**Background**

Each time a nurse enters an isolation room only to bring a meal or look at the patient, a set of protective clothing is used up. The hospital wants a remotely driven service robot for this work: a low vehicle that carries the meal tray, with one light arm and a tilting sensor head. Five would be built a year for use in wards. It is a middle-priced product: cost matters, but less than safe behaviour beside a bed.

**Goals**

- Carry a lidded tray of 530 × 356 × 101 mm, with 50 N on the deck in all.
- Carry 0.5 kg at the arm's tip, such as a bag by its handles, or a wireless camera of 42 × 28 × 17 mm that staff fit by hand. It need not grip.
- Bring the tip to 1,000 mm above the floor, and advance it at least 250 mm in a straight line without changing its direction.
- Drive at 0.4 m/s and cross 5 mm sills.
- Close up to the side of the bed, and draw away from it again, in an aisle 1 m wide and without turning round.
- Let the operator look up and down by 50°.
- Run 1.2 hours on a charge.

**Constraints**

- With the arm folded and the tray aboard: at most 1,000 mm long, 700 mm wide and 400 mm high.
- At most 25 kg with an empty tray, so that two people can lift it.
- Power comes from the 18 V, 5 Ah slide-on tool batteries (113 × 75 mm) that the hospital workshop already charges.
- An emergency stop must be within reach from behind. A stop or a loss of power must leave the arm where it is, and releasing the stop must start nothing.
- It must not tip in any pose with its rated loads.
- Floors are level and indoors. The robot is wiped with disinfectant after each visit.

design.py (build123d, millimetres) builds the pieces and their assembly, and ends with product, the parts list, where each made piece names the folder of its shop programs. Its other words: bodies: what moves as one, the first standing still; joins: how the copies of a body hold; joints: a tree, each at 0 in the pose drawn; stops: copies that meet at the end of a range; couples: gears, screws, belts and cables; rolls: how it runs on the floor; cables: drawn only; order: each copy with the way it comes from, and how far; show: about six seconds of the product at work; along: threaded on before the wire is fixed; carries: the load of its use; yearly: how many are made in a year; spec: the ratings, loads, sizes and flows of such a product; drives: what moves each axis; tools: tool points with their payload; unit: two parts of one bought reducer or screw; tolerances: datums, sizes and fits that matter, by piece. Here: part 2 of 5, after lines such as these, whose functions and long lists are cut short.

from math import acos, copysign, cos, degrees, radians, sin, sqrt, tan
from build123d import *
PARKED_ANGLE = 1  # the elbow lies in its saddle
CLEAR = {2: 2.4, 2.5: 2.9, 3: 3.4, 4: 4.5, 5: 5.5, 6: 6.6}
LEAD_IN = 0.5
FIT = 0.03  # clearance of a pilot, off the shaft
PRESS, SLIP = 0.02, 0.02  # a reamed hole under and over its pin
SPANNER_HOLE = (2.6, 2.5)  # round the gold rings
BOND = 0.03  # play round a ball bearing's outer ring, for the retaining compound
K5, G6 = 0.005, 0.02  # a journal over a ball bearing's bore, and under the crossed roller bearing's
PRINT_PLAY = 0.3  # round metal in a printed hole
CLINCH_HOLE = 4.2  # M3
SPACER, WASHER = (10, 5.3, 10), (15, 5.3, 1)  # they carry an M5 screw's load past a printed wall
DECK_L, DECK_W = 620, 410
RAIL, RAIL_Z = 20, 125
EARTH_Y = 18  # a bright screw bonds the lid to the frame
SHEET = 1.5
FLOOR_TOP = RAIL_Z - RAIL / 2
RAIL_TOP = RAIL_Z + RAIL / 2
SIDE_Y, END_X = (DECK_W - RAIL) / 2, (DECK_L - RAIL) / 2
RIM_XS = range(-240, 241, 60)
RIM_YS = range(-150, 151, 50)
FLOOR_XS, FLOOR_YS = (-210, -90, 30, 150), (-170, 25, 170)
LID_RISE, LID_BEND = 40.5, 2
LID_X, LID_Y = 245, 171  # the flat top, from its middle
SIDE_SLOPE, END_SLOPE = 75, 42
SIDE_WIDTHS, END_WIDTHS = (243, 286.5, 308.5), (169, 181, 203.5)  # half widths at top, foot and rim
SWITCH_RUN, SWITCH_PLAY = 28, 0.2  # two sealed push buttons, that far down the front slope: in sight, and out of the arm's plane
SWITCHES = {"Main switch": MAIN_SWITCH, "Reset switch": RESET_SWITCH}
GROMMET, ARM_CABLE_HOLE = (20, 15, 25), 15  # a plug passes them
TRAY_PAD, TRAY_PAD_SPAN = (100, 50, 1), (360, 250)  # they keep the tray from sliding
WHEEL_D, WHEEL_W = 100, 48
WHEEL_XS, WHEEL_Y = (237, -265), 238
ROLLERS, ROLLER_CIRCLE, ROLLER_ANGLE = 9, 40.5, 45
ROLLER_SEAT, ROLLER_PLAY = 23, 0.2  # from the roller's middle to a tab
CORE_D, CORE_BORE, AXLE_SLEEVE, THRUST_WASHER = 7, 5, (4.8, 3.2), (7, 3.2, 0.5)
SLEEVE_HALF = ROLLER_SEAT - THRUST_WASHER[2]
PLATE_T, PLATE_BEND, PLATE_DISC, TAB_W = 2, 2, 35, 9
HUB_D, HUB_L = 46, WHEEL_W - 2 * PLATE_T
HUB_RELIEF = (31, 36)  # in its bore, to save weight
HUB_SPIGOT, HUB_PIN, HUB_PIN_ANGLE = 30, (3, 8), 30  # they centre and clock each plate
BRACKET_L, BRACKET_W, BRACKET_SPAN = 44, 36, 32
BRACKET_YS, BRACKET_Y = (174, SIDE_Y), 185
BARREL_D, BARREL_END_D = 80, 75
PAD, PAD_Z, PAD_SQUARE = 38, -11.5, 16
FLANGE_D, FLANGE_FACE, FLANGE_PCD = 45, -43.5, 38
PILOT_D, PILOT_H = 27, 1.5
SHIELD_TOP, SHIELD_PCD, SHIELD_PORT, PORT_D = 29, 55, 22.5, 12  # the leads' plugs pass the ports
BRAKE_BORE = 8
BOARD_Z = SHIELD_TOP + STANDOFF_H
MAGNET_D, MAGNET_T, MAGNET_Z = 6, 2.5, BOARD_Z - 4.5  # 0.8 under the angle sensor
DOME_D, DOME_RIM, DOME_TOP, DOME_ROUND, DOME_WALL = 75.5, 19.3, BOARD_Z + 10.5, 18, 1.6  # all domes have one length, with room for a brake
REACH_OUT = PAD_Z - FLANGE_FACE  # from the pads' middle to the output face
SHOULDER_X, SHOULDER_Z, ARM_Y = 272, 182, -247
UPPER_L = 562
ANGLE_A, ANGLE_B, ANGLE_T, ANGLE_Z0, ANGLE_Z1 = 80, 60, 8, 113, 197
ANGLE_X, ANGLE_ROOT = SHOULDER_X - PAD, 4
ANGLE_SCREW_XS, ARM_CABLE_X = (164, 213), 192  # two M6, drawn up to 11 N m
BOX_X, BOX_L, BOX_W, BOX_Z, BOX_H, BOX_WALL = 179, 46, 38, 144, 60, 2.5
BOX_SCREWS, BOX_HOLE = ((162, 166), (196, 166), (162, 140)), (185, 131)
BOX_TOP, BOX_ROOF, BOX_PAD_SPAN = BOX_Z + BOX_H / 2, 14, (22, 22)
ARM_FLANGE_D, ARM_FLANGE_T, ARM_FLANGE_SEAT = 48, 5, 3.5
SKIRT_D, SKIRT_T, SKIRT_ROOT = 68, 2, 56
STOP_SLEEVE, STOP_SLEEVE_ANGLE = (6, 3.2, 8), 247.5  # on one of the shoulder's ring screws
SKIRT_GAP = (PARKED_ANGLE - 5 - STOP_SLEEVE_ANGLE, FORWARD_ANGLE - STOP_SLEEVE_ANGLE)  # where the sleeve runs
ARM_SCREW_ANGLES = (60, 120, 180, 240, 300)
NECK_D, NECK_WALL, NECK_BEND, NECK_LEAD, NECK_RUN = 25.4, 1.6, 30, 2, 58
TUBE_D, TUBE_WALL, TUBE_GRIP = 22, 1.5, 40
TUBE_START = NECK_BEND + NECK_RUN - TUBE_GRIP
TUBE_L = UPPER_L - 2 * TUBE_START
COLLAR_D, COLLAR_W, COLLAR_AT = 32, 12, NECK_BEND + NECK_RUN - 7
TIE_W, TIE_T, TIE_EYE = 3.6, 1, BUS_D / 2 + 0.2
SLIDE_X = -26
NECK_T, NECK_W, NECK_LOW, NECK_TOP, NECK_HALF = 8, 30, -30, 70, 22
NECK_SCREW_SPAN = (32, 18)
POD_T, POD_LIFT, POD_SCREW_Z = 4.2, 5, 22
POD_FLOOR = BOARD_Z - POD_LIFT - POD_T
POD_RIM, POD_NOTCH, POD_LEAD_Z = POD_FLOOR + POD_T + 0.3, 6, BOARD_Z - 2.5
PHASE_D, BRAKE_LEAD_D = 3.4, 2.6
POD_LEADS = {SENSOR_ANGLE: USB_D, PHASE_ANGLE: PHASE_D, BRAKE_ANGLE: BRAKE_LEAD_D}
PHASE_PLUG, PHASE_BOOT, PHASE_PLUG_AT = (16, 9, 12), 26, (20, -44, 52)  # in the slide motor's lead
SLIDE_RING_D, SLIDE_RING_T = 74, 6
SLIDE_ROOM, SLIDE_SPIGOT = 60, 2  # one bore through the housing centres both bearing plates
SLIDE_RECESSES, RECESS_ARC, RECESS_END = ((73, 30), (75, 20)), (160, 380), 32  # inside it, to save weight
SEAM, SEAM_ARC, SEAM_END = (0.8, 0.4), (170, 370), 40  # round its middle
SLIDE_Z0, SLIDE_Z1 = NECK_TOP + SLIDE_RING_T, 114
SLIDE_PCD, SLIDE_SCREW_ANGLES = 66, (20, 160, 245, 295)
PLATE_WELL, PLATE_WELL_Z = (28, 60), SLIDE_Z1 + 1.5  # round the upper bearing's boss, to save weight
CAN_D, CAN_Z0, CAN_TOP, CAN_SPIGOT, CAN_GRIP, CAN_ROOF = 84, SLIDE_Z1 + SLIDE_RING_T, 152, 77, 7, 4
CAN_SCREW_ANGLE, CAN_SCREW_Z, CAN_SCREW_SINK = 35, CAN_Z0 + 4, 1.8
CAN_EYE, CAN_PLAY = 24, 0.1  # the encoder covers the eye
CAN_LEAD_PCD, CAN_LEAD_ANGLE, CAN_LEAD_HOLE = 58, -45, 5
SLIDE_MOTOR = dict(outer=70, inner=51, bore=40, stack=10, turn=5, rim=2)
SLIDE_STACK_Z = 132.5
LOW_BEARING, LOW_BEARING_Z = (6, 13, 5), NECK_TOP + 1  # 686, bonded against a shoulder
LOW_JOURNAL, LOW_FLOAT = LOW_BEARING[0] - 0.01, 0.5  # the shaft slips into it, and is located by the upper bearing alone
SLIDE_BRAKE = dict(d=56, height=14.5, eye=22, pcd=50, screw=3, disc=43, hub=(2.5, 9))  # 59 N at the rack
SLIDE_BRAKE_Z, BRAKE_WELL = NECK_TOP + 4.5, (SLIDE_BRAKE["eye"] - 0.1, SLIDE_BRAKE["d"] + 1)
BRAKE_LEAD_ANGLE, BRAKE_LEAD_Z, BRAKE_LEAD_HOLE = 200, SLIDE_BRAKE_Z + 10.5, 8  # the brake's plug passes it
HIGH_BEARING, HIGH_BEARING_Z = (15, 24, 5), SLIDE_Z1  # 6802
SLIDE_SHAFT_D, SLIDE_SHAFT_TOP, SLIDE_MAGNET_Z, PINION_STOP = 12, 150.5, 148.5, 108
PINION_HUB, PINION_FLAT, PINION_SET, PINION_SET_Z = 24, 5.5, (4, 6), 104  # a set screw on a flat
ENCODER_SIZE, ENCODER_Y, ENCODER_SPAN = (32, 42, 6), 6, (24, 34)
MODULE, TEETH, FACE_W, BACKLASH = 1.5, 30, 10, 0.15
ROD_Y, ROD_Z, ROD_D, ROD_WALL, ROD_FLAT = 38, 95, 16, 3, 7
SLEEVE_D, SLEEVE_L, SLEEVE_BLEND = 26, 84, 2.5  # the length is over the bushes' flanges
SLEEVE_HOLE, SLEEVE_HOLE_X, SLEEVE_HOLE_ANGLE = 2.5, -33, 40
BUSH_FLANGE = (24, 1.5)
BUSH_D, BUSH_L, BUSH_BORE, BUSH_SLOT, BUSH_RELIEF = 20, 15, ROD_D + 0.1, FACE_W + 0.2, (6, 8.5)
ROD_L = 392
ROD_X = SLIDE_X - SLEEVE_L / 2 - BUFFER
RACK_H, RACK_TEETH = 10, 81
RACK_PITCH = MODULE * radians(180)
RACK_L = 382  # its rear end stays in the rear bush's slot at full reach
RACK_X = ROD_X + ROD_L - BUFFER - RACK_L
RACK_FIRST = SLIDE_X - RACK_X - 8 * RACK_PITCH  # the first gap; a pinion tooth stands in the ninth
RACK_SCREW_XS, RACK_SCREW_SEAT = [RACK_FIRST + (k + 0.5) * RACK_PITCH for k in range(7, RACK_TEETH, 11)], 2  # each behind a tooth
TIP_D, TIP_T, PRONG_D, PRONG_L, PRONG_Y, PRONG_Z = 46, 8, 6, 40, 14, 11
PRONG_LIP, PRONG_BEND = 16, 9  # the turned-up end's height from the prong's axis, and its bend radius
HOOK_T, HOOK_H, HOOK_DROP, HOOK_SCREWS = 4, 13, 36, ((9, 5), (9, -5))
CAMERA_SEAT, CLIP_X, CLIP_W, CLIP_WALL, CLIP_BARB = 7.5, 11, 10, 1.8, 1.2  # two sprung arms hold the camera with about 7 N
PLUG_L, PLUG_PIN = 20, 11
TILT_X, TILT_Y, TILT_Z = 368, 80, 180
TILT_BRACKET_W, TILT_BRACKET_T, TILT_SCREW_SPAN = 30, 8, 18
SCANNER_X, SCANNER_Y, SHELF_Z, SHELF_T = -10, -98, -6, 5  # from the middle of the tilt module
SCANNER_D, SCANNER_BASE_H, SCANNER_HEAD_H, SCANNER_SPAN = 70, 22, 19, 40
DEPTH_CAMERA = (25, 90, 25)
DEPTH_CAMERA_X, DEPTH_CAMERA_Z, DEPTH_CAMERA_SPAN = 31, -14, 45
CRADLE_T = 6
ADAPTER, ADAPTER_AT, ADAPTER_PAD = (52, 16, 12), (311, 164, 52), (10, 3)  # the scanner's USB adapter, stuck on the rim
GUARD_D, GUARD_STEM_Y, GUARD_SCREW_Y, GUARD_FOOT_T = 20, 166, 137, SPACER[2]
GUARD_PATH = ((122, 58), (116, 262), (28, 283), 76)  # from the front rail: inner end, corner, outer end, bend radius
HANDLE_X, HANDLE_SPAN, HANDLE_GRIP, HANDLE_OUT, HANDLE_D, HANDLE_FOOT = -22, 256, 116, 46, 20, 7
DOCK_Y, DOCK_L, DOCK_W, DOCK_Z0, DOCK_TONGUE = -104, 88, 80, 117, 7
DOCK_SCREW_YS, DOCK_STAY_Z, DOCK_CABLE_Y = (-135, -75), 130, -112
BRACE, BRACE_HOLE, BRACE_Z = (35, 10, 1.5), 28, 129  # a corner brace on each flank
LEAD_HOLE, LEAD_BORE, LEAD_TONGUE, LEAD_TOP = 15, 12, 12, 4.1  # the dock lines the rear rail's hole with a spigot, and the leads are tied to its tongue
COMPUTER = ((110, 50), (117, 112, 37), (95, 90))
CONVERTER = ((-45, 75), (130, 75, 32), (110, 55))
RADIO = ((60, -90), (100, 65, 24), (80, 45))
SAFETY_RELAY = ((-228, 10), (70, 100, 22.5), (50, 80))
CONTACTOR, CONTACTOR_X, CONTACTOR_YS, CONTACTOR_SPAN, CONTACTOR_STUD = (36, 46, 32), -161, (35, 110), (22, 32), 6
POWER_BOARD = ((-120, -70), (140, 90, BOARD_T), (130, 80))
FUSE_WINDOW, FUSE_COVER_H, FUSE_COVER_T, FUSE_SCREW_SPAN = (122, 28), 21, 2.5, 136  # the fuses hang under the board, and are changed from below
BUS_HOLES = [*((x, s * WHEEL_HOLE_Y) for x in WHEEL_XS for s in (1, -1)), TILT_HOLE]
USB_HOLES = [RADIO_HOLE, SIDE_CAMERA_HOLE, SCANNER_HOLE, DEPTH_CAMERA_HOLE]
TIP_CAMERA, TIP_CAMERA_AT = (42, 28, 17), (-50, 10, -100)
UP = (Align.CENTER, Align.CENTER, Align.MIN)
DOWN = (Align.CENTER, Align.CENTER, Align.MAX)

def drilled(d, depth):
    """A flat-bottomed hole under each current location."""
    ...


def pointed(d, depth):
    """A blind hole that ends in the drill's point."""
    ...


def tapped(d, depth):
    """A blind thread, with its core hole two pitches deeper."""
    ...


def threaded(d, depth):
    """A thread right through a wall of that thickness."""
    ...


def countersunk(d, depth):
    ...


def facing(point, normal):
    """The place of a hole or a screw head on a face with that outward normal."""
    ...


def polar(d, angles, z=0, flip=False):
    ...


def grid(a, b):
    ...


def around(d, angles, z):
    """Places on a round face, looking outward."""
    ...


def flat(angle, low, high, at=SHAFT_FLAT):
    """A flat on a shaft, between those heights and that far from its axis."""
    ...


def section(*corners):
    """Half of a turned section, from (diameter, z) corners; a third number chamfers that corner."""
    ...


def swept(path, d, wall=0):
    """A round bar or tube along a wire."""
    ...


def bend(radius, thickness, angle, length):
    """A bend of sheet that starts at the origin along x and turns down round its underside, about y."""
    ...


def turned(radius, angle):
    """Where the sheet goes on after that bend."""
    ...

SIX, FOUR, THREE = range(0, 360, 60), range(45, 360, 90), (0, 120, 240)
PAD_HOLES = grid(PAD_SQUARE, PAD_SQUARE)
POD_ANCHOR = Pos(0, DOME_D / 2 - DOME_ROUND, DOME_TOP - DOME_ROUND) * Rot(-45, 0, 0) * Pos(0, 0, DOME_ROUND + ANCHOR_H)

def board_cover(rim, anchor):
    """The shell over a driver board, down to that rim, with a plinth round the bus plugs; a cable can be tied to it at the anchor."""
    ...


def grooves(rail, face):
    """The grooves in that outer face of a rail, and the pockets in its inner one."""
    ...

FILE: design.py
def make_rear_rail():
    half = SIDE_Y - RAIL / 2
    with BuildPart() as bar:
        Box(RAIL, 2 * half, RAIL)
        add(grooves("rear", Plane((-RAIL / 2, 0, 0), (0, 1, 0), (-1, 0, 0))), mode=Mode.SUBTRACT)
        with Locations(*((0, y, RAIL / 2) for y in (*RIM_YS, EARTH_Y))):
            tapped(4, 8)
        with Locations(*(facing((0, y, -RAIL / 2), (0, 0, -1)) for y in (FLOOR_YS[1], *DOCK_SCREW_YS))):
            tapped(4, 9)
        with Locations(*(facing((0, s * half, 0), (0, s, 0)) for s in (1, -1))):
            tapped(5, 12)
        with Locations(facing((RAIL / 2, DOCK_CABLE_Y, 0), (1, 0, 0))):
            drilled(LEAD_HOLE, RAIL)
        with Locations(*(facing((-RAIL / 2, DOCK_Y + s * (DOCK_W / 2 + BRACE_HOLE), BRACE_Z - RAIL_Z), (-1, 0, 0)) for s in (1, -1))):
            tapped(3, 5.5)
        with Locations(*(facing((RAIL / 2, y, DOCK_STAY_Z - RAIL_Z), (1, 0, 0)) for y in DOCK_SCREW_YS)):
            drilled(CLEAR[4], RAIL)
    return bar.part


FLOOR_SCREWS = [*((x, s * SIDE_Y) for x in FLOOR_XS for s in (1, -1)), *((END_X, y) for y in FLOOR_YS), (-END_X, FLOOR_YS[1])]
RIM_SCREWS = [*((x, s * SIDE_Y) for s in (1, -1) for x in RIM_XS), *((s * END_X, y) for s in (1, -1) for y in RIM_YS)]
CORNERS = [(x, s) for x in WHEEL_XS for s in (1, -1)]  # front left, front right, rear left, rear right
FUSE_SCREWS = [(POWER_BOARD[0][0] + s * FUSE_SCREW_SPAN / 2, POWER_BOARD[0][1]) for s in (1, -1)]
CONTACTOR_FEET = grid(*CONTACTOR_SPAN)[::3]


def feet(unit):
    (x, y), _, span = unit
    return [(x + a, y + b) for a, b in grid(*span)]


CASE_SCREWS = [*feet(COMPUTER), *feet(CONVERTER), *feet(SAFETY_RELAY), *((CONTACTOR_X + a, y + b) for y in CONTACTOR_YS for a, b in CONTACTOR_FEET)]


def bracket_screws(y):
    return [(x + s * BRACKET_SPAN / 2, side * y) for x, side in CORNERS for s in (1, -1)]


def make_floor():
    with BuildPart() as floor:
        with BuildSketch():
            RectangleRounded(DECK_L, DECK_W, 2)
            with Locations(*FLOOR_SCREWS, *bracket_screws(BRACKET_YS[0]), *bracket_screws(BRACKET_YS[1]), *((-END_X, y) for y in DOCK_SCREW_YS), *CASE_SCREWS, *feet(RADIO)):
                Circle(CLEAR[4] / 2, mode=Mode.SUBTRACT)
            with Locations(*feet(POWER_BOARD)):
                Circle(CLEAR[3] / 2, mode=Mode.SUBTRACT)
            with Locations(*BUS_HOLES, *USB_HOLES):
                Circle(GROMMET[0] / 2, mode=Mode.SUBTRACT)
            with Locations(POWER_BOARD[0]):
                RectangleRounded(*FUSE_WINDOW, 3, mode=Mode.SUBTRACT)
            with Locations(*FUSE_SCREWS):
                Circle(CLINCH_HOLE / 2, mode=Mode.SUBTRACT)
        extrude(amount=SHEET)
    return floor.part


def make_fuse_cover():
    """It hangs under z = 0."""
    length, width = FUSE_WINDOW
    with BuildPart() as cover:
        with BuildSketch():
            RectangleRounded(FUSE_SCREW_SPAN + 10, width + 10, 5)
            with GridLocations(FUSE_SCREW_SPAN, 0, 2, 1):
                Circle(CLEAR[3] / 2, mode=Mode.SUBTRACT)
        extrude(amount=-FUSE_COVER_T)
        with BuildSketch():
            RectangleRounded(length + 2 * DOME_WALL, width + 2 * DOME_WALL, 3 + DOME_WALL)
        extrude(amount=-FUSE_COVER_H)
        with BuildSketch():
            RectangleRounded(length, width, 3)
        extrude(amount=DOME_WALL - FUSE_COVER_H, mode=Mode.SUBTRACT)
    return cover.part


def lid_side(top, slope, edge):
    """Length of a slope, where its flange starts, and the flange's width."""
    a, radii = radians(slope), 2 * LID_BEND + SHEET
    length = (LID_RISE - radii * (1 - cos(a))) / sin(a)
    foot = top + radii * sin(a) + length * cos(a)
    return length, foot, edge - foot


LID_SIDES = [*((turn, LID_X, END_SLOPE, DECK_L / 2, END_WIDTHS, END_X, holes) for turn, holes in ((0, RIM_YS), (180, (*RIM_YS, -EARTH_Y)))),
             *((turn, LID_Y, SIDE_SLOPE, DECK_W / 2, SIDE_WIDTHS, SIDE_Y, RIM_XS) for turn in (90, 270))]
FRONT_SLOPE = Pos(LID_X, 0, 0) * turned(LID_BEND, END_SLOPE)


def make_lid():
    """Its origin is under the middle of the flat top."""
    with BuildPart() as lid:
        with BuildSketch() as top:
            Rectangle(2 * LID_X, 2 * LID_Y)
            chamfer(top.vertices(), LID_X - SIDE_WIDTHS[0])
        extrude(amount=SHEET)
        for turn, start, slope, edge, (narrow, wide, rim), line, holes in LID_SIDES:
            length, foot, flange = lid_side(start, slope, edge)
            crest = Rot(0, 0, turn) * Pos(start, 0, 0)
            panel = crest * turned(LID_BEND, slope)
            add(crest * bend(LID_BEND, SHEET, slope, 2 * narrow))
            with BuildSketch(panel):
                Polygon((0, -narrow), (length, -wide), (length, wide), (0, narrow), align=None)
                if turn == 0:
                    for switch in SWITCHES.values():
                        with Locations((SWITCH_RUN, switch["y"])):
                            Circle((switch["barrel"] + SWITCH_PLAY) / 2, mode=Mode.SUBTRACT)
            extrude(amount=SHEET)
            add(panel * Pos(length, 0, SHEET) * Rot(180, 0, 0) * bend(LID_BEND, SHEET, slope, 2 * wide))
            with BuildSketch(Rot(0, 0, turn) * Pos(0, 0, -LID_RISE)):
                Polygon((foot, -wide), (edge, -rim), (edge, rim), (foot, wide), align=None)
                with Locations(*((line, along) for along in holes)):
                    Circle(CLEAR[4] / 2, mode=Mode.SUBTRACT)
            extrude(amount=SHEET)
    return lid.part


def lid_edge(turn, start, slope, edge, widths, hand):
    """Inner and outer corner of a slope's side edge, at each bend from the flat top to the rim."""
    (length, foot, _), (narrow, wide, rim) = lid_side(start, slope, edge), widths
    panel = Pos(start, 0, 0) * turned(LID_BEND, slope)
    places = ((Pos(start, 0, 0), narrow), (panel, narrow), (panel * Pos(length, 0, 0), wide), (Pos(foot, 0, -LID_RISE), wide), (Pos(edge, 0, -LID_RISE), rim))
    return [[(Rot(0, 0, turn) * place * Pos(0, hand * half, z)).position for z in (0, SHEET)] for place, half in places]


def make_left_seam_seal():
    """Sealant that fills the slit between two slopes of the lid."""
    end, side = lid_edge(*LID_SIDES[0][:5], 1), lid_edge(*LID_SIDES[2][:5], -1)
    with BuildPart() as seal:
        add(Solid.make_loft([Wire.make_polygon([*a, *b[::-1]]) for a, b in zip(end, side)], ruled=True))
    return seal.part


def make_right_seam_seal():
    with BuildPart() as seal:
        add(make_left_seam_seal())
        mirror(about=Plane.XZ, mode=Mode.REPLACE)
    return seal.part


def make_tray_pad():
    with BuildPart() as pad:
        with BuildSketch():
            RectangleRounded(*TRAY_PAD[:2], 5)
        extrude(amount=TRAY_PAD[2])
    return pad.part


# Wheels
BRACKET_H = FLOOR_TOP - SHEET - WHEEL_D / 2 - PAD
MODULE_Y = WHEEL_Y - WHEEL_W / 2 - REACH_OUT
BRACKET_SEAT = 18


def make_wheel_bracket():
    """It stands on a module's pad, with y outward from the pad's middle."""
    with BuildPart() as bracket:
        with BuildSketch(Plane.XZ.offset(MODULE_Y - BRACKET_Y)):
            Polygon((-14, 0), (14, 0), (BRACKET_L / 2, 12), (BRACKET_L / 2, BRACKET_H), (-BRACKET_L / 2, BRACKET_H), (-BRACKET_L / 2, 12), align=None)
        extrude(amount=BRACKET_W / 2, both=True)
        with Locations(*((x, y, BRACKET_H) for x, y in PAD_HOLES)):
            drilled(CLEAR[4], BRACKET_H)
            drilled(8, BRACKET_H - BRACKET_SEAT)
        with Locations(*((s * BRACKET_SPAN / 2, y - MODULE_Y, BRACKET_H) for s in (1, -1) for y in BRACKET_YS)):
            tapped(4, 10)
    return bracket.part


TAB_START = ROLLER_SEAT / sin(radians(ROLLER_ANGLE)) - HUB_L / 2 - PLATE_BEND * tan(radians(ROLLER_ANGLE / 2))
TAB_L = (HUB_L / 2 - ROLLER_SEAT * sin(radians(ROLLER_ANGLE))) / sin(radians(ROLLER_ANGLE)) - PLATE_BEND * tan(radians(ROLLER_ANGLE / 2))
BLADE = ((30, -2), (46, -3.5), (46.5, 3), (ROLLER_CIRCLE + TAB_W / 2, TAB_START), (30, TAB_START))


def make_wheel_plate(hand):
    """Its inner face lies on z = 0; each blade ends in a tab that is bent square to a roller."""
    with BuildPart() as plate:
        with BuildSketch():
            Circle(PLATE_DISC)
            with PolarLocations(0, ROLLERS):
                Polygon(*((x, hand * y) for x, y in BLADE[::hand]), align=None)
            Circle(HUB_SPIGOT / 2 + 0.1, mode=Mode.SUBTRACT)
            with PolarLocations(FLANGE_PCD / 2, 1, HUB_PIN_ANGLE):
                Circle(HUB_PIN[0] / 2 + 0.1, mode=Mode.SUBTRACT)
            with PolarLocations(FLANGE_PCD / 2, 6):
                Circle(CLEAR[4] / 2, mode=Mode.SUBTRACT)
        extrude(amount=PLATE_T)
        for k in range(ROLLERS):
            root = Rot(0, 0, k * 360 / ROLLERS) * Pos(ROLLER_CIRCLE, hand * TAB_START, 0) * Rot(0, 0, hand * 90)
            add(root * bend(PLATE_BEND, PLATE_T, ROLLER_ANGLE, TAB_W))
            with BuildSketch(root * turned(PLATE_BEND, ROLLER_ANGLE)):
                Rectangle(TAB_L, TAB_W, align=(Align.MIN, Align.CENTER))
                with Locations((TAB_L, 0)):
                    Circle(TAB_W / 2)
                    Circle(CLEAR[3] / 2, mode=Mode.SUBTRACT)
            extrude(amount=PLATE_T)
    return plate.part


def make_right_hand_plate():
    return make_wheel_plate(1)


def make_left_hand_plate():
    return make_wheel_plate(-1)


PLATE_SIDES = [Rot(turn, 0, 0) * Pos(0, 0, HUB_L / 2) for turn in (0, 180)]
HUB_PINS = [side * place for side in PLATE_SIDES for place in polar(FLANGE_PCD, [HUB_PIN_ANGLE])]


def make_wheel_hub():
    face, nose = HUB_L / 2, WHEEL_W / 2 - 0.2
    with BuildPart() as hub:
        revolve(section((PILOT_D, -nose, 0.3), (HUB_SPIGOT, -nose, 0.3), (HUB_SPIGOT, -face), (HUB_D, -face, LEAD_IN), (HUB_D, face, LEAD_IN), (HUB_SPIGOT, face), (HUB_SPIGOT, nose, 0.3), (PILOT_D, nose, 0.3)), Axis.Z)
        Cylinder(HUB_RELIEF[0] / 2, HUB_RELIEF[1], mode=Mode.SUBTRACT)
        with PolarLocations(FLANGE_PCD / 2, 6):
            Hole(2.4)
        with Locations(*HUB_PINS):
            pointed(HUB_PIN[0] - PRESS, HUB_PIN[1] - PLATE_T)
    return hub.part


def make_axle_sleeve():
    """The axle's nut clamps tabs and thrust washers on it; the roller turns on it in grease, between the washers."""
    outer, bore = AXLE_SLEEVE
    with BuildPart() as sleeve:
        Cylinder(outer / 2, 2 * SLEEVE_HALF)
        Hole(bore / 2)
    return sleeve.part


def make_roller_core():
    with BuildPart() as core:
        Cylinder(CORE_D / 2, 2 * (SLEEVE_HALF - ROLLER_PLAY))
        Hole(CORE_BORE / 2)
    return core.part


TYRE_HALF = ROLLER_SEAT - 1.5


def make_tyre():
    """Its crown follows the wheel's circle."""
    end = sqrt((WHEEL_D / 2) ** 2 - (TYRE_HALF * sin(radians(ROLLER_ANGLE))) ** 2) - ROLLER_CIRCLE - 0.3
    with BuildPart() as tyre:
        with BuildSketch(Plane.XZ):
            with BuildLine():
                crown = ThreePointArc((end, -TYRE_HALF), (WHEEL_D / 2 - ROLLER_CIRCLE, 0), (end, TYRE_HALF))
                Polyline(crown @ 1, (CORE_D / 2, TYRE_HALF), (CORE_D / 2, -TYRE_HALF), crown @ 0)
            make_face()
        revolve(axis=Axis.Z)
    return tyre.part


# Shoulder and upper arm
ANGLE_FACE = -DECK_W / 2 - ANGLE_T


def make_shoulder_angle():
    """Its origin is under the heel: one leg lies on the right rail, the other carries the shoulder's pad."""
    on_rail = lambda x, z: facing((x - ANGLE_X, -ANGLE_T, z - ANGLE_Z0), (0, -1, 0))
    with BuildPart() as angle:
        with BuildSketch():
            Polygon((0, 0), (-ANGLE_A, 0), (-ANGLE_A, -ANGLE_T), (-ANGLE_T, -ANGLE_T), (-ANGLE_T, -ANGLE_B), (0, -ANGLE_B), align=None)
        extrude(amount=ANGLE_Z1 - ANGLE_Z0)
        with BuildSketch(Plane.XZ):  # the rail's leg ends level with the junction box
            with Locations((-ANGLE_T, BOX_TOP - ANGLE_Z0)):
                RectangleRounded(ANGLE_A, ANGLE_B, ANGLE_ROOT, align=(Align.MAX, Align.MIN))
        extrude(amount=ANGLE_T, mode=Mode.SUBTRACT)
        with Locations(*(on_rail(x, RAIL_Z) for x in ANGLE_SCREW_XS)):
            drilled(CLEAR[6], ANGLE_T)
        with Locations(on_rail(ARM_CABLE_X, RAIL_Z)):
            drilled(ARM_CABLE_HOLE, ANGLE_T)
        with Locations(*(on_rail(x, z) for x, z in BOX_SCREWS)):
            threaded(4, ANGLE_T)
        with Locations(*(facing((0, ARM_Y + DECK_W / 2 + y, SHOULDER_Z - ANGLE_Z0 + z), (1, 0, 0)) for y, z in PAD_HOLES)):
            drilled(CLEAR[4], ANGLE_T)
    return angle.part


BOX_HEADS = [Pos(x - BOX_X, z - BOX_Z, BOX_W) for x, z in BOX_SCREWS]
BOX_PAD = Plane((0, BOX_H / 2, BOX_W / 2), (1, 0, 0), (0, 1, 0)).location
BOX_GROMMET = Pos(BOX_HOLE[0] - BOX_X, BOX_HOLE[1] - BOX_Z, BOX_W - BOX_WALL + SHEET)


def make_junction_box():
    """It covers the arm cable's way out of the frame, and its top is a pad for an accessory; z points away from the shoulder angle."""
    with BuildPart() as box:
        Box(BOX_L, BOX_H, BOX_W, align=UP)
        chamfer(box.edges().group_by(Axis.Z)[-1] + box.edges().filter_by(Axis.Z), 2)
        with Locations((0, (BOX_WALL - BOX_ROOF) / 2, 0)):
            Box(BOX_L - 2 * BOX_WALL, BOX_H - BOX_ROOF - BOX_WALL, BOX_W - BOX_WALL, align=UP, mode=Mode.SUBTRACT)
        with Locations(*BOX_HEADS):
            with Locations((0, 0, -BOX_WALL)):
                Cylinder(4.5, BOX_W - BOX_WALL, align=DOWN)
            drilled(CLEAR[4], BOX_W)
        with Locations(BOX_GROMMET * Pos(0, 0, BOX_WALL - SHEET)):
            drilled(GROMMET[0], 2 * BOX_WALL)
            drilled(GROMMET[2] + 2, BOX_WALL - SHEET)
        with Locations(BOX_PAD):
            drilled(5, 9)
            with GridLocations(*BOX_PAD_SPAN, 2, 2):
                drilled(3, 5)
    return box.part


def make_arm_flange():
    """Its skirt covers the front ring's face, and is cut back where the stop sleeve runs."""
    seat, recess, sleeve = NECK_D + 0.2, PILOT_H + 0.2, STOP_SLEEVE[0]
    with BuildPart() as flange:
        revolve(section((PILOT_D, 0, 0.3), (SKIRT_D, 0), (SKIRT_D, SKIRT_T), (ARM_FLANGE_D, SKIRT_T), (ARM_FLANGE_D, ARM_FLANGE_T, LEAD_IN), (seat, ARM_FLANGE_T), (seat, ARM_FLANGE_SEAT),
                        (20, ARM_FLANGE_SEAT), (20, recess), (PILOT_D, recess)), Axis.Z)
        with BuildSketch():
            for d in (SKIRT_ROOT + sleeve, SKIRT_D + 2):
                SlotArc(Edge.make_circle(d / 2, Plane.XY, *SKIRT_GAP), sleeve)
            with Locations(*polar(SKIRT_ROOT + sleeve, SKIRT_GAP)):
                Rectangle(sleeve, sleeve, align=(Align.MIN, Align.CENTER))
        extrude(amount=SKIRT_T, mode=Mode.SUBTRACT)
        with Locations(*polar(FLANGE_PCD, ARM_SCREW_ANGLES, ARM_FLANGE_T)):
            drilled(CLEAR[4], ARM_FLANGE_T)
    return flange.part


def make_gooseneck():
    top = NECK_LEAD + NECK_BEND
    with BuildLine() as path:
        FilletPolyline((0, 0, 0), (0, 0, top), (NECK_BEND + NECK_RUN, 0, top), radius=NECK_BEND)
    with BuildPart() as neck:
        add(swept(path.wire(), NECK_D, NECK_WALL))
        with Locations(facing((COLLAR_AT, NECK_D, top), (0, 1, 0))):
            drilled(CLEAR[4], 2 * NECK_D)
    return neck.part


def make_upper_tube():
    with BuildPart() as tube:
        with BuildSketch(Plane.YZ):
            Circle(TUBE_D / 2)
            Circle(TUBE_D / 2 - TUBE_WALL, mode=Mode.SUBTRACT)
        extrude(amount=TUBE_L)
        with Locations(*(facing((x, TUBE_D, 0), (0, 1, 0)) for x in (COLLAR_AT - TUBE_START, TUBE_L - COLLAR_AT + TUBE_START))):
            drilled(CLEAR[4], 2 * TUBE_D)
    return tube.part


def make_collar():
    """It spreads the cross screw's grip over the gooseneck's end."""
    with BuildPart() as collar:
        with BuildSketch(Plane.YZ):
            Circle(COLLAR_D / 2)
            Rectangle(COLLAR_D + 2, COLLAR_W)
            Circle(NECK_D / 2 + 0.15, mode=Mode.SUBTRACT)
        extrude(amount=COLLAR_W / 2, both=True)
        with Locations(facing((0, COLLAR_D, 0), (0, 1, 0))):
            drilled(CLEAR[4], 2 * COLLAR_D)
    return collar.part


BUS_OFF = TUBE_D / 2 + TIE_EYE


def make_cable_tie():
    with BuildPart() as tie:
        with BuildSketch(Plane.YZ):
            for grow, mode in ((TIE_T, Mode.ADD), (0, Mode.SUBTRACT)):
                big, small = TUBE_D / 2 + grow, TIE_EYE + grow
                lean = (big - small) / BUS_OFF
                upright = sqrt(1 - lean**2)
                Circle(big, mode=mode)
                with Locations((BUS_OFF, 0)):
                    Circle(small, mode=mode)
                Polygon((big * lean, -big * upright), (BUS_OFF + small * lean, -small * upright), (BUS_OFF + small * lean, small * upright), (big * lean, big * upright), align=None, mode=mode)
            with Locations((0, -TUBE_D / 2 - 2.5)):
                Rectangle(5, 4)
        extrude(amount=TIE_W / 2, both=True)
    return tie.part


def make_anchor_tie():
    """It goes under a cover's bridge, and round a cable that lies along x."""
    with BuildPart() as tie:
        with BuildSketch(Plane.YZ):
            for grow, mode in ((TIE_T, Mode.ADD), (0, Mode.SUBTRACT)):
                with Locations((0, TIE_EYE)):
                    Circle(TIE_EYE + grow, mode=mode)
                    Rectangle(2 * (TIE_EYE + grow), TIE_EYE + DOME_WALL + 0.1 + grow, align=(Align.CENTER, Align.MAX), mode=mode)
            with Locations((TIE_EYE + 2.5, TIE_EYE + 0.5)):
                Rectangle(4, 5)
        extrude(amount=TIE_W / 2, both=True)
    return tie.part


# Elbow and forearm
NECK_SCREWS = [(SLIDE_X + x, y) for x, y in grid(*NECK_SCREW_SPAN)]


def make_neck():
    """It rises from the elbow module's rear pad to the slide drive."""
    back, shelf = -PAD - NECK_T, NECK_TOP - 10
    with BuildPart() as neck:
        with BuildSketch(Plane.XZ) as outline:
            Polygon((back, NECK_LOW), (-PAD, NECK_LOW), (-PAD, shelf), (SLIDE_X + NECK_HALF, shelf), (SLIDE_X + NECK_HALF, NECK_TOP), (SLIDE_X - NECK_HALF, NECK_TOP), (SLIDE_X - NECK_HALF, 52), (back, 44), align=None)
            fillet([outline.vertices().sort_by_distance(corner)[0] for corner in ((-PAD, shelf), (back, 44))], 20)
        extrude(amount=NECK_W / 2, both=True)
        with Locations(*(facing((back, y, z), (-1, 0, 0)) for y, z in PAD_HOLES)):
            drilled(CLEAR[4], NECK_T)
        with Locations(*(facing((back, 0, s * POD_SCREW_Z), (-1, 0, 0)) for s in (1, -1))):
            threaded(4, NECK_T)
        with Locations(*((x, y, NECK_TOP) for x, y in NECK_SCREWS)):
            tapped(4, 6.6)
    return neck.part


def make_pod_base():
    """It carries the slide's driver board, at the height that it has in a module."""
    top = POD_FLOOR + POD_T
    with BuildPart() as base:
        with Locations((0, 0, POD_FLOOR)):
            Cylinder(DOME_D / 2, POD_T, align=UP)
        chamfer(base.edges().sort_by(Axis.Z)[0], 1.5)
        with Locations(*polar(SHIELD_PCD, THREE, top)):
            Cylinder(4.2, POD_LIFT, align=UP)
        with Locations(*polar(SHIELD_PCD, THREE, BOARD_Z)):
            drilled(4, 6)
        with Locations(*((x, y, top) for x, y in PAD_HOLES)):
            drilled(8.5, POD_T)
        with Locations((0, POD_SCREW_Z, top), (0, -POD_SCREW_Z, top)):
            countersunk(4, POD_T)
    return base.part


def make_pod_cover():
    with BuildPart() as cover:
        add(board_cover(POD_RIM, POD_ANCHOR))
        with Locations(*polar(DOME_D, POD_LEADS, POD_LEAD_Z)):  # encoder, motor and brake leads
            Box(POD_NOTCH, POD_NOTCH, POD_NOTCH, mode=Mode.SUBTRACT)
    return cover.part


def make_pod_sealant():
    """It fills the gap under the cover's rim, and the notches round the leads."""
    floor = POD_FLOOR + POD_T
    with BuildPart() as bead:
        with Locations((0, 0, floor)):
            Cylinder(DOME_D / 2, POD_RIM - floor, align=UP)
        with Locations(*polar(DOME_D, POD_LEADS, POD_LEAD_Z)):
            Box(POD_NOTCH, POD_NOTCH, POD_NOTCH)
        revolve(section((DOME_D - 2 * DOME_WALL, floor), (DOME_D, floor), (DOME_D, DOME_TOP), (DOME_D - 2 * DOME_WALL, DOME_TOP)), Axis.Z, mode=Mode.INTERSECT)
        for angle, d in POD_LEADS.items():
            with Locations(*around(DOME_D, [angle], POD_LEAD_Z)):
                drilled(d, POD_NOTCH)
    return bead.part


LOW_BEARING_TOP, HIGH_BEARING_TOP = LOW_BEARING_Z + LOW_BEARING[2], HIGH_BEARING_Z + HIGH_BEARING[2]
SLEEVE_END = SLEEVE_L / 2 - BUSH_FLANGE[1]
RACK_WAY, RACK_WAY_Y = FACE_W + 3, ROD_Y - ROD_FLAT - RACK_H + 3  # width, and the middle of its round end
BRAKE_LEAD_PORT = around(BARREL_D, [BRAKE_LEAD_ANGLE], BRAKE_LEAD_Z)[0]
SLEEVE_HOLES = [Pos(SLEEVE_HOLE_X, ROD_Y, ROD_Z) * Rot(s * SLEEVE_HOLE_ANGLE - 90, 0, 0) * Pos(0, 0, SLEEVE_D / 2) for s in (1, -1)]
BASE_HOLES, PLATE_HOLES = (around(SLIDE_RING_D, range(30, 360, 60), z + SLIDE_RING_T / 2) for z in (NECK_TOP, SLIDE_Z1))
BUSHES = [Plane((s * SLEEVE_L / 2, ROD_Y, ROD_Z), (0, 1, 0), (s, 0, 0)).location for s in (-1, 1)]

def make_slide_base():
    """The brake sits in its well, round the boss of the lower bearing."""
    seat, shoulder, (boss, well) = LOW_BEARING[1] + BOND, LOW_BEARING[1] - 2, BRAKE_WELL
    spigot, top = SLIDE_ROOM - FIT, SLIDE_Z0 + SLIDE_SPIGOT
    with BuildPart() as base:
        revolve(section((shoulder, NECK_TOP), (SLIDE_RING_D, NECK_TOP, 1), (SLIDE_RING_D, SLIDE_Z0), (spigot, SLIDE_Z0), (spigot, top, LEAD_IN), (well, top), (well, SLIDE_BRAKE_Z),
                        (boss, SLIDE_BRAKE_Z), (boss, LOW_BEARING_TOP), (seat, LOW_BEARING_TOP, 0.3), (seat, LOW_BEARING_Z), (shoulder, LOW_BEARING_Z)), Axis.Z)
        with Locations(*((x - SLIDE_X, y, SLIDE_BRAKE_Z) for x, y in NECK_SCREWS)):
            countersunk(4, SLIDE_RING_T)
        with Locations(*polar(SLIDE_BRAKE["pcd"], THREE, SLIDE_BRAKE_Z)):
            threaded(SLIDE_BRAKE["screw"], SLIDE_RING_T)
        with Locations(*polar(SLIDE_PCD, SLIDE_SCREW_ANGLES, SLIDE_Z0)):
            drilled(CLEAR[3], SLIDE_RING_T)
        with Locations(*BASE_HOLES):
            pointed(*SPANNER_HOLE)
    return base.part


def make_slide_housing():
    """Its two bores set the pinion's centre distance; four screws clamp it between the bearing plates."""
    with BuildPart() as housing:
        with BuildSketch(Plane.XZ):
            with BuildLine():
                skin = ThreePointArc((BARREL_END_D / 2, SLIDE_Z0), (BARREL_D / 2, ROD_Z), (BARREL_END_D / 2, SLIDE_Z1))
                Polyline(skin @ 1, (0, SLIDE_Z1), (0, SLIDE_Z0), skin @ 0)
            make_face()
        revolve(axis=Axis.Z)
        with BuildSketch(Plane((0, ROD_Y, ROD_Z), (0, -1, 0), (1, 0, 0))):
            Circle(SLEEVE_D / 2)
        extrude(amount=SLEEVE_END, both=True)
        fillet(housing.edges().filter_by(GeomType.BSPLINE), SLEEVE_BLEND)
        mouth = SLIDE_ROOM + 2 * LEAD_IN
        revolve(section((0, SLIDE_Z0), (mouth, SLIDE_Z0), (SLIDE_ROOM, SLIDE_Z0 + LEAD_IN), (SLIDE_ROOM, SLIDE_Z1 - LEAD_IN), (mouth, SLIDE_Z1), (0, SLIDE_Z1)), Axis.Z, mode=Mode.SUBTRACT)
        for d, height in SLIDE_RECESSES:
            with BuildSketch(Plane.XY.offset(ROD_Z)):
                SlotArc(Edge.make_circle((d - RECESS_END) / 2, Plane.XY, *RECESS_ARC), RECESS_END)
            extrude(amount=height / 2, both=True, mode=Mode.SUBTRACT)
        with BuildSketch(Plane.XY.offset(ROD_Z)):
            SlotArc(Edge.make_circle((BARREL_D + SEAM_END) / 2 - SEAM[1], Plane.XY, *SEAM_ARC), SEAM_END)
        extrude(amount=SEAM[0] / 2, both=True, mode=Mode.SUBTRACT)
        with BuildSketch(Plane.YZ):  # one bore for both bushes, and the rack's way
            with Locations((ROD_Y, ROD_Z)):
                Circle(BUSH_D / 2)
            SlotArc(Edge.make_line((RACK_WAY_Y, ROD_Z), (ROD_Y, ROD_Z)), RACK_WAY)
        extrude(amount=SLEEVE_L, both=True, mode=Mode.SUBTRACT)
        with Locations(BRAKE_LEAD_PORT):
            drilled(BRAKE_LEAD_HOLE, BARREL_D / 8)
        with Locations(*SLEEVE_HOLES):
            drilled(SLEEVE_HOLE, SLEEVE_D / 4)
        with Locations(*polar(SLIDE_PCD, SLIDE_SCREW_ANGLES, SLIDE_Z1)):
            drilled(CLEAR[3], SLIDE_Z1 - SLIDE_Z0)
    return housing.part


def make_guide_bush():
    """The rack runs in its slot, and the rod's counterbores over its relief; the pair is bonded in on the rod, which lines up their slots."""
    seat, (flange, thickness) = BUSH_D - FIT, BUSH_FLANGE
    with BuildPart() as bush:
        revolve(section((BUSH_BORE, -BUSH_L, 0.3), (seat, -BUSH_L, 0.3), (seat, -thickness), (flange, -thickness), (flange, 0, 0.3), (BUSH_BORE, 0, 0.3)), Axis.Z)
        with BuildSketch():
            Rectangle(BUSH_D, BUSH_SLOT, align=(Align.MAX, Align.CENTER))
            Rectangle(*BUSH_RELIEF[::-1], align=(Align.MIN, Align.CENTER))
        extrude(amount=-BUSH_L, mode=Mode.SUBTRACT)
    return bush.part


CAN_SCREWS = around(CAN_D, range(CAN_SCREW_ANGLE, 360, 90), CAN_SCREW_Z)
CAN_LEAD_PORT = polar(CAN_LEAD_PCD, [CAN_LEAD_ANGLE], CAN_TOP)[0]


def make_motor_plate():
    """The upper bearing stands in a boss, under the rotor's hub."""
    seat, spigot, (boss, well) = HIGH_BEARING[1] + BOND, SLIDE_ROOM - FIT, PLATE_WELL
    under, top = SLIDE_Z1 - SLIDE_SPIGOT, CAN_Z0 + CAN_GRIP
    with BuildPart() as plate:
        revolve(section((21, under), (spigot, under, LEAD_IN), (spigot, SLIDE_Z1), (SLIDE_RING_D, SLIDE_Z1), (SLIDE_RING_D, CAN_Z0), (CAN_SPIGOT - CAN_PLAY, CAN_Z0), (CAN_SPIGOT - CAN_PLAY, top, LEAD_IN),
                        (well, top), (well, PLATE_WELL_Z), (boss, PLATE_WELL_Z), (boss, HIGH_BEARING_TOP), (seat, HIGH_BEARING_TOP, 0.3), (seat, HIGH_BEARING_Z), (21, HIGH_BEARING_Z)), Axis.Z)
        with Locations(*polar(SLIDE_PCD, SLIDE_SCREW_ANGLES, SLIDE_Z1, flip=True)):
            tapped(3, 7)
        with Locations(*CAN_SCREWS):
            threaded(3, (CAN_D - well) / 2 + 1)
        with Locations(*PLATE_HOLES):
            pointed(*SPANNER_HOLE)
    return plate.part


ENCODER_SCREWS = [(x, ENCODER_Y + y) for x, y in grid(*ENCODER_SPAN)]


def make_motor_can():
    """It is closed; its foot and the encoder on its roof are bedded in sealant."""
    bore, top, roof = SLIDE_MOTOR["outer"] + 0.05, SLIDE_STACK_Z + SLIDE_MOTOR["stack"], CAN_TOP - CAN_ROOF
    with BuildPart() as can:
        revolve(section((CAN_SPIGOT, CAN_Z0, LEAD_IN), (CAN_D, CAN_Z0), (CAN_D, CAN_TOP, 1), (CAN_EYE, CAN_TOP), (CAN_EYE, roof), (68, roof), (68, top), (bore, top), (bore, SLIDE_STACK_Z - LEAD_IN, LEAD_IN), (CAN_SPIGOT, SLIDE_STACK_Z - LEAD_IN)), Axis.Z)
        with Locations(CAN_LEAD_PORT):  # the way of the phase leads
            drilled(CAN_LEAD_HOLE, CAN_ROOF)
        with Locations(*((x, y, CAN_TOP) for x, y in ENCODER_SCREWS)):
            threaded(2.5, CAN_ROOF)
        with Locations(*CAN_SCREWS):
            drilled(CLEAR[3], 4.5)
            drilled(6.2, CAN_SCREW_SINK)
    return can.part


SLIDE_FLAT_Z, PINION_FLAT_Z = SLIDE_BRAKE_Z + SLIDE_BRAKE["hub"][1] + 1, PINION_STOP - 1
PINION_SET_PLACE = around(2 * (PINION_FLAT + PINION_SET[1]), [90], PINION_SET_Z)[0]


def make_slide_shaft():
    brake, high, seat, step = BRAKE_BORE - FIT, HIGH_BEARING[0] + K5, SLIDE_MOTOR["bore"] - FIT, LOW_BEARING_TOP + LOW_FLOAT
    pinion, rotor, top = ROD_Z - FACE_W / 2, SLIDE_STACK_Z - 2, SLIDE_STACK_Z + SLIDE_MOTOR["stack"] - 4
    with BuildPart() as shaft:
        revolve(section((0, LOW_BEARING_Z), (LOW_JOURNAL, LOW_BEARING_Z, LEAD_IN), (LOW_JOURNAL, step), (brake, step, 0.3), (brake, pinion - 4), (SLIDE_SHAFT_D - FIT, pinion - 2), (SLIDE_SHAFT_D - FIT, PINION_STOP),
                        (14, PINION_STOP), (14, HIGH_BEARING_Z - 1), (high, HIGH_BEARING_Z), (high, HIGH_BEARING_TOP), (17.5, HIGH_BEARING_TOP), (17.5, rotor - 1.5), (43, rotor - 1.5), (43, rotor), (seat, rotor),
                        (seat, top, LEAD_IN), (10, top), (10, SLIDE_SHAFT_TOP), (0, SLIDE_SHAFT_TOP)), Axis.Z)
        add([flat(0, LOW_BEARING_Z, SLIDE_FLAT_Z), flat(90, LOW_BEARING_Z, PINION_FLAT_Z, PINION_FLAT)], mode=Mode.SUBTRACT)
        with Locations((0, 0, SLIDE_SHAFT_TOP)):
            drilled(MAGNET_D + 0.05, SLIDE_SHAFT_TOP - SLIDE_MAGNET_Z)
    return shaft.part


def tooth_gap():
    """One involute gap of the pinion, centred on +x."""
    pitch = MODULE * TEETH / 2
    base, root, tip = pitch * cos(radians(20)), pitch - 1.25 * MODULE, pitch + MODULE + 0.2
    involute = lambda r: degrees(tan(acos(base / r)) - acos(base / r))
    half = lambda r: 90 / TEETH + degrees(BACKLASH / 2 / pitch) - involute(pitch) + involute(max(r, base))
    flanks = [[Vector(r, 0).rotate(Axis.Z, s * half(r)) for r in (root, base + 0.3, pitch, pitch + 0.8, tip)] for s in (1, -1)]
    return Face(Wire([*map(Edge.make_spline, flanks), Edge.make_line(flanks[0][0], flanks[1][0]), Edge.make_line(flanks[0][-1], flanks[1][-1])]))


def make_pinion():
    low, high, tips = ROD_Z - FACE_W / 2, ROD_Z + FACE_W / 2, MODULE * (TEETH + 2)
    with BuildPart() as pinion:
        revolve(section((SLIDE_SHAFT_D, low, 0.3), (tips, low), (tips, high), (PINION_HUB, high), (PINION_HUB, PINION_STOP, LEAD_IN), (SLIDE_SHAFT_D, PINION_STOP, 0.3)), Axis.Z)
        with BuildSketch(Plane.XY.offset(low)):
            with PolarLocations(0, TEETH, 180 / TEETH):
                add(tooth_gap())
        extrude(amount=FACE_W, mode=Mode.SUBTRACT)
        with Locations(*around(PINION_HUB, [0], PINION_SET_Z)):
            threaded(PINION_SET[0], PINION_HUB / 2)
    return pinion.part


def make_rack():
    """Its back lies on y = 0 and its teeth point to -y."""
    line, slope = MODULE - RACK_H, tan(radians(20))
    half = lambda y: RACK_PITCH / 4 + BACKLASH / 2 + (line - y) * slope
    with BuildPart() as rack:
        Box(RACK_L, RACK_H, FACE_W, align=(Align.MIN, Align.MAX, Align.CENTER))
        with BuildSketch():
            with Locations(*((RACK_FIRST + k * RACK_PITCH, 0) for k in range(RACK_TEETH + 1))):
                Polygon(*((s * half(y), y) for s, y in ((-1, -RACK_H), (1, -RACK_H), (1, line + 1.25 * MODULE), (-1, line + 1.25 * MODULE))), align=None)
        extrude(amount=FACE_W, both=True, mode=Mode.SUBTRACT)
        with Locations(*(facing((x, 0, 0), (0, 1, 0)) for x in RACK_SCREW_XS)):
            tapped(2, 4.7)
    return rack.part


def make_forearm_rod():
    with BuildPart() as rod:
        with BuildSketch(Plane.YZ):
            Circle(ROD_D / 2)
            Circle(ROD_D / 2 - ROD_WALL, mode=Mode.SUBTRACT)
        extrude(amount=ROD_L)
        split(bisect_by=Plane((0, -ROD_FLAT, 0), z_dir=(0, 1, 0)))
        with Locations(*(facing((RACK_X - ROD_X + x, ROD_D / 2, 0), (0, 1, 0)) for x in RACK_SCREW_XS)):
            drilled(CLEAR[2], ROD_D)
            drilled(5, ROD_D / 2 + ROD_FLAT - RACK_SCREW_SEAT)
        with Locations((PLUG_PIN, 0, ROD_D / 2), (ROD_L - PLUG_PIN, 0, ROD_D / 2)):
            drilled(3 - PRESS, ROD_D)
    return rod.part


def rod_end(d, thickness):
    """A disc on z = 0, with a spigot that is pinned in the rod."""
    plug = ROD_D - 2 * ROD_WALL - 0.3
    with BuildPart() as end:
        revolve(section((0, -PLUG_L), (plug, -PLUG_L, 0.8), (plug, 0), (d, 0, LEAD_IN), (d, thickness, 1), (0, thickness)), Axis.Z)
        with Locations(facing((ROD_D / 2, 0, -PLUG_PIN), (1, 0, 0))):
            drilled(3.1, ROD_D)
    return end.part


PRONGS = [(-PRONG_Z, s * PRONG_Y) for s in (1, -1)]


def make_fork_tip():
    """z points along the forearm, and x down when that is level."""
    with BuildPart() as tip:
        add(rod_end(TIP_D, TIP_T))
        with Locations(*((x, y, TIP_T) for x, y in PRONGS)):
            drilled(PRONG_D - PRESS, TIP_T)
        with Locations(*((x, y, TIP_T) for x, y in HOOK_SCREWS)):
            threaded(3, TIP_T)
    return tip.part


def make_prong():
    """A bent bar; its rounded front end turns up, so that a bag's handles stay on."""
    reach = PRONG_L - PRONG_D / 2
    with BuildLine() as path:
        FilletPolyline((0, 0, 0), (0, 0, reach), (-PRONG_LIP, 0, reach), radius=PRONG_BEND)
    with BuildPart() as prong:
        add(swept(path.wire(), PRONG_D))
        chamfer(prong.edges().group_by(Axis.Z)[0], LEAD_IN)
        fillet(prong.edges().group_by(Axis.X)[0], 2)
    return prong.part


def make_camera_hook():
    """The tip camera is pushed in by hand, lens forward, between the prongs and the lip; two barbed arms keep it on their seats."""
    side, front = TIP_CAMERA[1] / 2, CAMERA_SEAT + TIP_CAMERA[2]
    back, barb = side + CLIP_WALL, side - CLIP_BARB
    half = ((2, back), (CLIP_X + CLIP_W / 2 + 1, back), (24, 6), (HOOK_DROP, 6))
    with BuildPart() as hook:
        with BuildSketch():
            Polygon(*((x, -y) for x, y in half), *half[::-1], align=None)
            with Locations(*HOOK_SCREWS):
                Circle(CLEAR[3] / 2, mode=Mode.SUBTRACT)
        extrude(amount=HOOK_T)
        with BuildSketch(Plane.YZ.offset(CLIP_X)):
            Polygon((side, 0), (back, 0), (back, front + 3), (side + 0.5, front + 3), (barb, front), (side, front - CLIP_BARB), align=None)
            mirror(about=Plane.YZ)
        extrude(amount=CLIP_W / 2, both=True)
        with Locations((CLIP_X, side - 3.5), (CLIP_X, 3.5 - side)):
            Box(CLIP_W, 3, CAMERA_SEAT, align=UP)
        with Locations((HOOK_DROP - 4, 0)):
            Box(8, 12, CAMERA_SEAT, align=UP)
        with Locations((HOOK_DROP - CLIP_WALL / 2, 0)):
            Box(CLIP_WALL, 12, HOOK_H, align=UP)
    return hook.part


def make_rod_cap():
    return rod_end(SLEEVE_D - 4, 5)


def make_slide_encoder():
    width, length, height = ENCODER_SIZE
    with BuildPart() as encoder:
        with BuildSketch():
            with Locations((0, ENCODER_Y)):
                RectangleRounded(width, length, 3)
        extrude(amount=height)
        with Locations((0, 0, height)):
            Cylinder(7, 1, align=UP)
        with Locations((0, 0, height + 1)):
            drilled(5, 1.5)
        with Locations((0, 2 * ENCODER_Y, height)):  # the seam of its terminal cover
            Box(width, 0.8, 1, mode=Mode.SUBTRACT)
        with Locations(*((x, y, height) for x, y in ENCODER_SCREWS)):
            countersunk(2.5, height)
    return encoder.part


def make_phase_plug():
    """A mated three-pole plug and socket under z = 0."""
    width, thickness, length = PHASE_PLUG
    with BuildPart() as plug:
        Box(width, thickness, length, align=DOWN)
        with Locations(*(facing((k * 5, -thickness / 2, -length / 2), (0, -1, 0)) for k in (-1, 0, 1))):
            drilled(3, 1.5)
    return plug.part


def make_phase_boot():
    width, thickness, _ = PHASE_PLUG
    with BuildPart() as boot:
        for z, size in ((0, (width, thickness)), (PHASE_BOOT / 2, (width, thickness)), (PHASE_BOOT, (7, 7))):
            with BuildSketch(Plane.XY.offset(z)):
                RectangleRounded(*size, 3)
        loft(ruled=True)
        Hole(PHASE_D / 2)
    return boot.part


# Front unit
TILT_REAR = TILT_X - PAD - TILT_BRACKET_T


def make_tilt_bracket():
    """x and z are the robot's."""
    rail_face, pad, top = DECK_L / 2, TILT_X - PAD, TILT_Z + 15
    with BuildPart() as bracket:
        with BuildSketch(Plane.XZ) as outline:
            hollows = (rail_face + TILT_BRACKET_T, RAIL_TOP), (TILT_REAR, 160)
            Polygon((rail_face, FLOOR_TOP), (rail_face + TILT_BRACKET_T, FLOOR_TOP), hollows[0], (pad, 155), (pad, top), (TILT_REAR, top), hollows[1], (rail_face, 140), align=None)
            fillet([outline.vertices().sort_by_distance(corner)[0] for corner in hollows], 10)
        extrude(amount=TILT_BRACKET_W / 2, both=True)
        with Locations(*(facing((pad, y, TILT_Z + z), (1, 0, 0)) for y, z in PAD_HOLES)):
            drilled(CLEAR[4], TILT_BRACKET_T)
        with Locations(*(facing((rail_face + TILT_BRACKET_T, s * TILT_SCREW_SPAN / 2, RAIL_Z), (1, 0, 0)) for s in (1, -1))):
            drilled(CLEAR[5], TILT_BRACKET_T)
    return bracket.part


CRADLE_SCREWS = [facing((FLANGE_PCD / 2 * cos(radians(a)), -REACH_OUT - CRADLE_T, FLANGE_PCD / 2 * sin(radians(a))), (0, -1, 0)) for a in (60, 120, 240, 300)]
SCANNER_SCREWS = [(SCANNER_X + x, SCANNER_Y + y) for x, y in grid(SCANNER_SPAN, SCANNER_SPAN)]
DEPTH_CAMERA_SCREWS = [facing((DEPTH_CAMERA_X - SHELF_T, SCANNER_Y + s * DEPTH_CAMERA_SPAN / 2, DEPTH_CAMERA_Z - 6), (-1, 0, 0)) for s in (1, -1)]


def make_sensor_cradle():
    """Its origin is the middle of the tilt module."""
    with BuildPart() as cradle:
        with BuildSketch(Plane.XZ.offset(REACH_OUT)):
            Circle(ARM_FLANGE_D / 2)
        extrude(amount=CRADLE_T)
        with BuildSketch(Plane.XZ.offset(REACH_OUT + CRADLE_T)):
            Circle(12)
        extrude(amount=24)
        with BuildSketch(Plane.XY.offset(SHELF_Z)):
            with Locations((SCANNER_X + 2, SCANNER_Y + 3)):
                RectangleRounded(78, 80, 6)
        extrude(amount=-SHELF_T)
        with Locations((DEPTH_CAMERA_X - SHELF_T / 2, SCANNER_Y, DEPTH_CAMERA_Z - 4.5)):
            Box(SHELF_T, 62, 19)
        with BuildSketch(Plane.YZ):  # keel under the shelf
            Polygon((-REACH_OUT - CRADLE_T, SHELF_Z - 2), (SCANNER_Y - 30, SHELF_Z - 2), (SCANNER_Y - 30, -14), (SCANNER_Y + 30, -16), (-REACH_OUT - CRADLE_T, -23), align=None)
        extrude(amount=3, both=True)
        with Locations(facing((0, -REACH_OUT, 0), (0, 1, 0))):
            drilled(PILOT_D + 0.3, PILOT_H + 0.3)
        with Locations(*CRADLE_SCREWS):
            drilled(CLEAR[4], CRADLE_T)
        with Locations(*((x, y, SHELF_Z) for x, y in SCANNER_SCREWS), *(place * Pos(0, 0, -SHELF_T) * Rot(180, 0, 0) for place in DEPTH_CAMERA_SCREWS)):
            drilled(CLEAR[3], SHELF_T)
    return cradle.part


def make_scanner_base():
    with BuildPart() as base:
        revolve(section((0, 0), (SCANNER_D + 2, 0, 1), (SCANNER_D + 2, SCANNER_BASE_H, 2), (20, SCANNER_BASE_H), (20, 12), (0, 12)), Axis.Z)
        with Locations(*(facing((x, y, 0), (0, 0, -1)) for x, y in grid(SCANNER_SPAN, SCANNER_SPAN))):
            drilled(3, 6)
    return base.part


def make_scanner_head():
    top = SCANNER_BASE_H + SCANNER_HEAD_H
    with BuildPart() as head:
        revolve(section((0, 12), (19.9, 12), (19.9, SCANNER_BASE_H + 0.5), (SCANNER_D - 4, SCANNER_BASE_H + 0.5), (SCANNER_D - 4, SCANNER_BASE_H + 6), (SCANNER_D - 1, SCANNER_BASE_H + 7), (SCANNER_D - 1, top), (0, top)), Axis.Z)
        fillet(head.edges().group_by(Axis.Z)[-1], 6)
    return head.part


def make_scanner_adapter():
    """It stands on its adhesive pad."""
    size, lift = ADAPTER_PAD
    with BuildPart() as adapter:
        with Locations((0, 0, lift)):
            Box(*ADAPTER, align=UP)
        fillet(adapter.edges(), 1.5)
        with Locations((-7.5, 1.5)):
            Cylinder(size / 2, lift + 1, align=UP)
    return adapter.part


def make_depth_camera():
    depth, width, height = DEPTH_CAMERA
    with BuildPart() as camera:
        with BuildSketch(Plane.YZ):
            RectangleRounded(width, height, 10)
        extrude(amount=depth)
        with Locations(*(facing((depth, y, 0), (1, 0, 0)) for y in (-32, -17, 8, 32))):
            drilled(9, 1)
        with Locations(*(facing((0, s * DEPTH_CAMERA_SPAN / 2, -6), (-1, 0, 0)) for s in (1, -1))):
            drilled(3, 4)
    return camera.part


# Guards, handles, saddle and side camera
def make_guard():
    """The left one, from the front rail's face; turned over it is the right one."""
    inner, corner, outer, radius = GUARD_PATH
    with BuildLine() as path:
        FilletPolyline(inner, corner, outer, radius=radius)
    stem = inner[0] + (corner[0] - inner[0]) * (GUARD_STEM_Y - inner[1]) / (corner[1] - inner[1])
    with BuildPart() as guard:
        add(swept(path.wire(), GUARD_D))
        fillet(guard.edges().filter_by(GeomType.CIRCLE).filter_by(lambda e: min((e.arc_center - Vector(p)).length for p in (inner, outer)) < 1), 5)
        with BuildSketch() as web:
            Polygon((1, GUARD_STEM_Y - 10), (stem - 28, GUARD_STEM_Y - 10), (stem, GUARD_STEM_Y - 28), (stem - 3, GUARD_STEM_Y + 24), (stem - 28, GUARD_STEM_Y + 10), (1, GUARD_STEM_Y + 10), align=None)
            fillet(web.vertices().filter_by_position(Axis.X, stem - 29, stem - 27), 25)
        stalk = extrude(amount=GUARD_D / 2 - 2, both=True, mode=Mode.PRIVATE)
        add(stalk.fillet(4, [e for e in stalk.edges() if abs(e.center().Z) > 1 and 2 < e.center().X < stem - 5]))
        with BuildSketch(Plane.YZ):
            with Locations((GUARD_STEM_Y, 0)):
                RectangleRounded(SIDE_Y - GUARD_SCREW_Y + 18, RAIL - 1, 5)
            with Locations((SIDE_Y, 0), (GUARD_SCREW_Y, 0)):
                Circle((SPACER[0] + PRINT_PLAY) / 2, mode=Mode.SUBTRACT)
        extrude(amount=GUARD_FOOT_T)
    return guard.part


def make_handle():
    root = HANDLE_SPAN / 2 - 26
    with BuildLine() as path:
        FilletPolyline((-root - 10, -8), (-HANDLE_GRIP / 2, HANDLE_OUT), (HANDLE_GRIP / 2, HANDLE_OUT), (root + 10, -8), radius=28)
    with BuildPart() as handle:
        add(swept(path.wire(), HANDLE_D))
        split(bisect_by=Plane((0, 0, 0), z_dir=(0, 1, 0)))
        with BuildSketch(Plane.XZ):
            with Locations((root + 10, 0), (-root - 10, 0)):
                SlotOverall(52, HANDLE_D - 1)
        extrude(amount=-HANDLE_FOOT)
        with Locations(*(facing((s * HANDLE_SPAN / 2, HANDLE_FOOT, 0), (0, 1, 0)) for s in (1, -1))):
            drilled(CLEAR[5], HANDLE_FOOT)
    return handle.part


PARKED = Vector(SHOULDER_X - UPPER_L * cos(radians(PARKED_ANGLE)), SHOULDER_Z + UPPER_L * sin(radians(PARKED_ANGLE)))
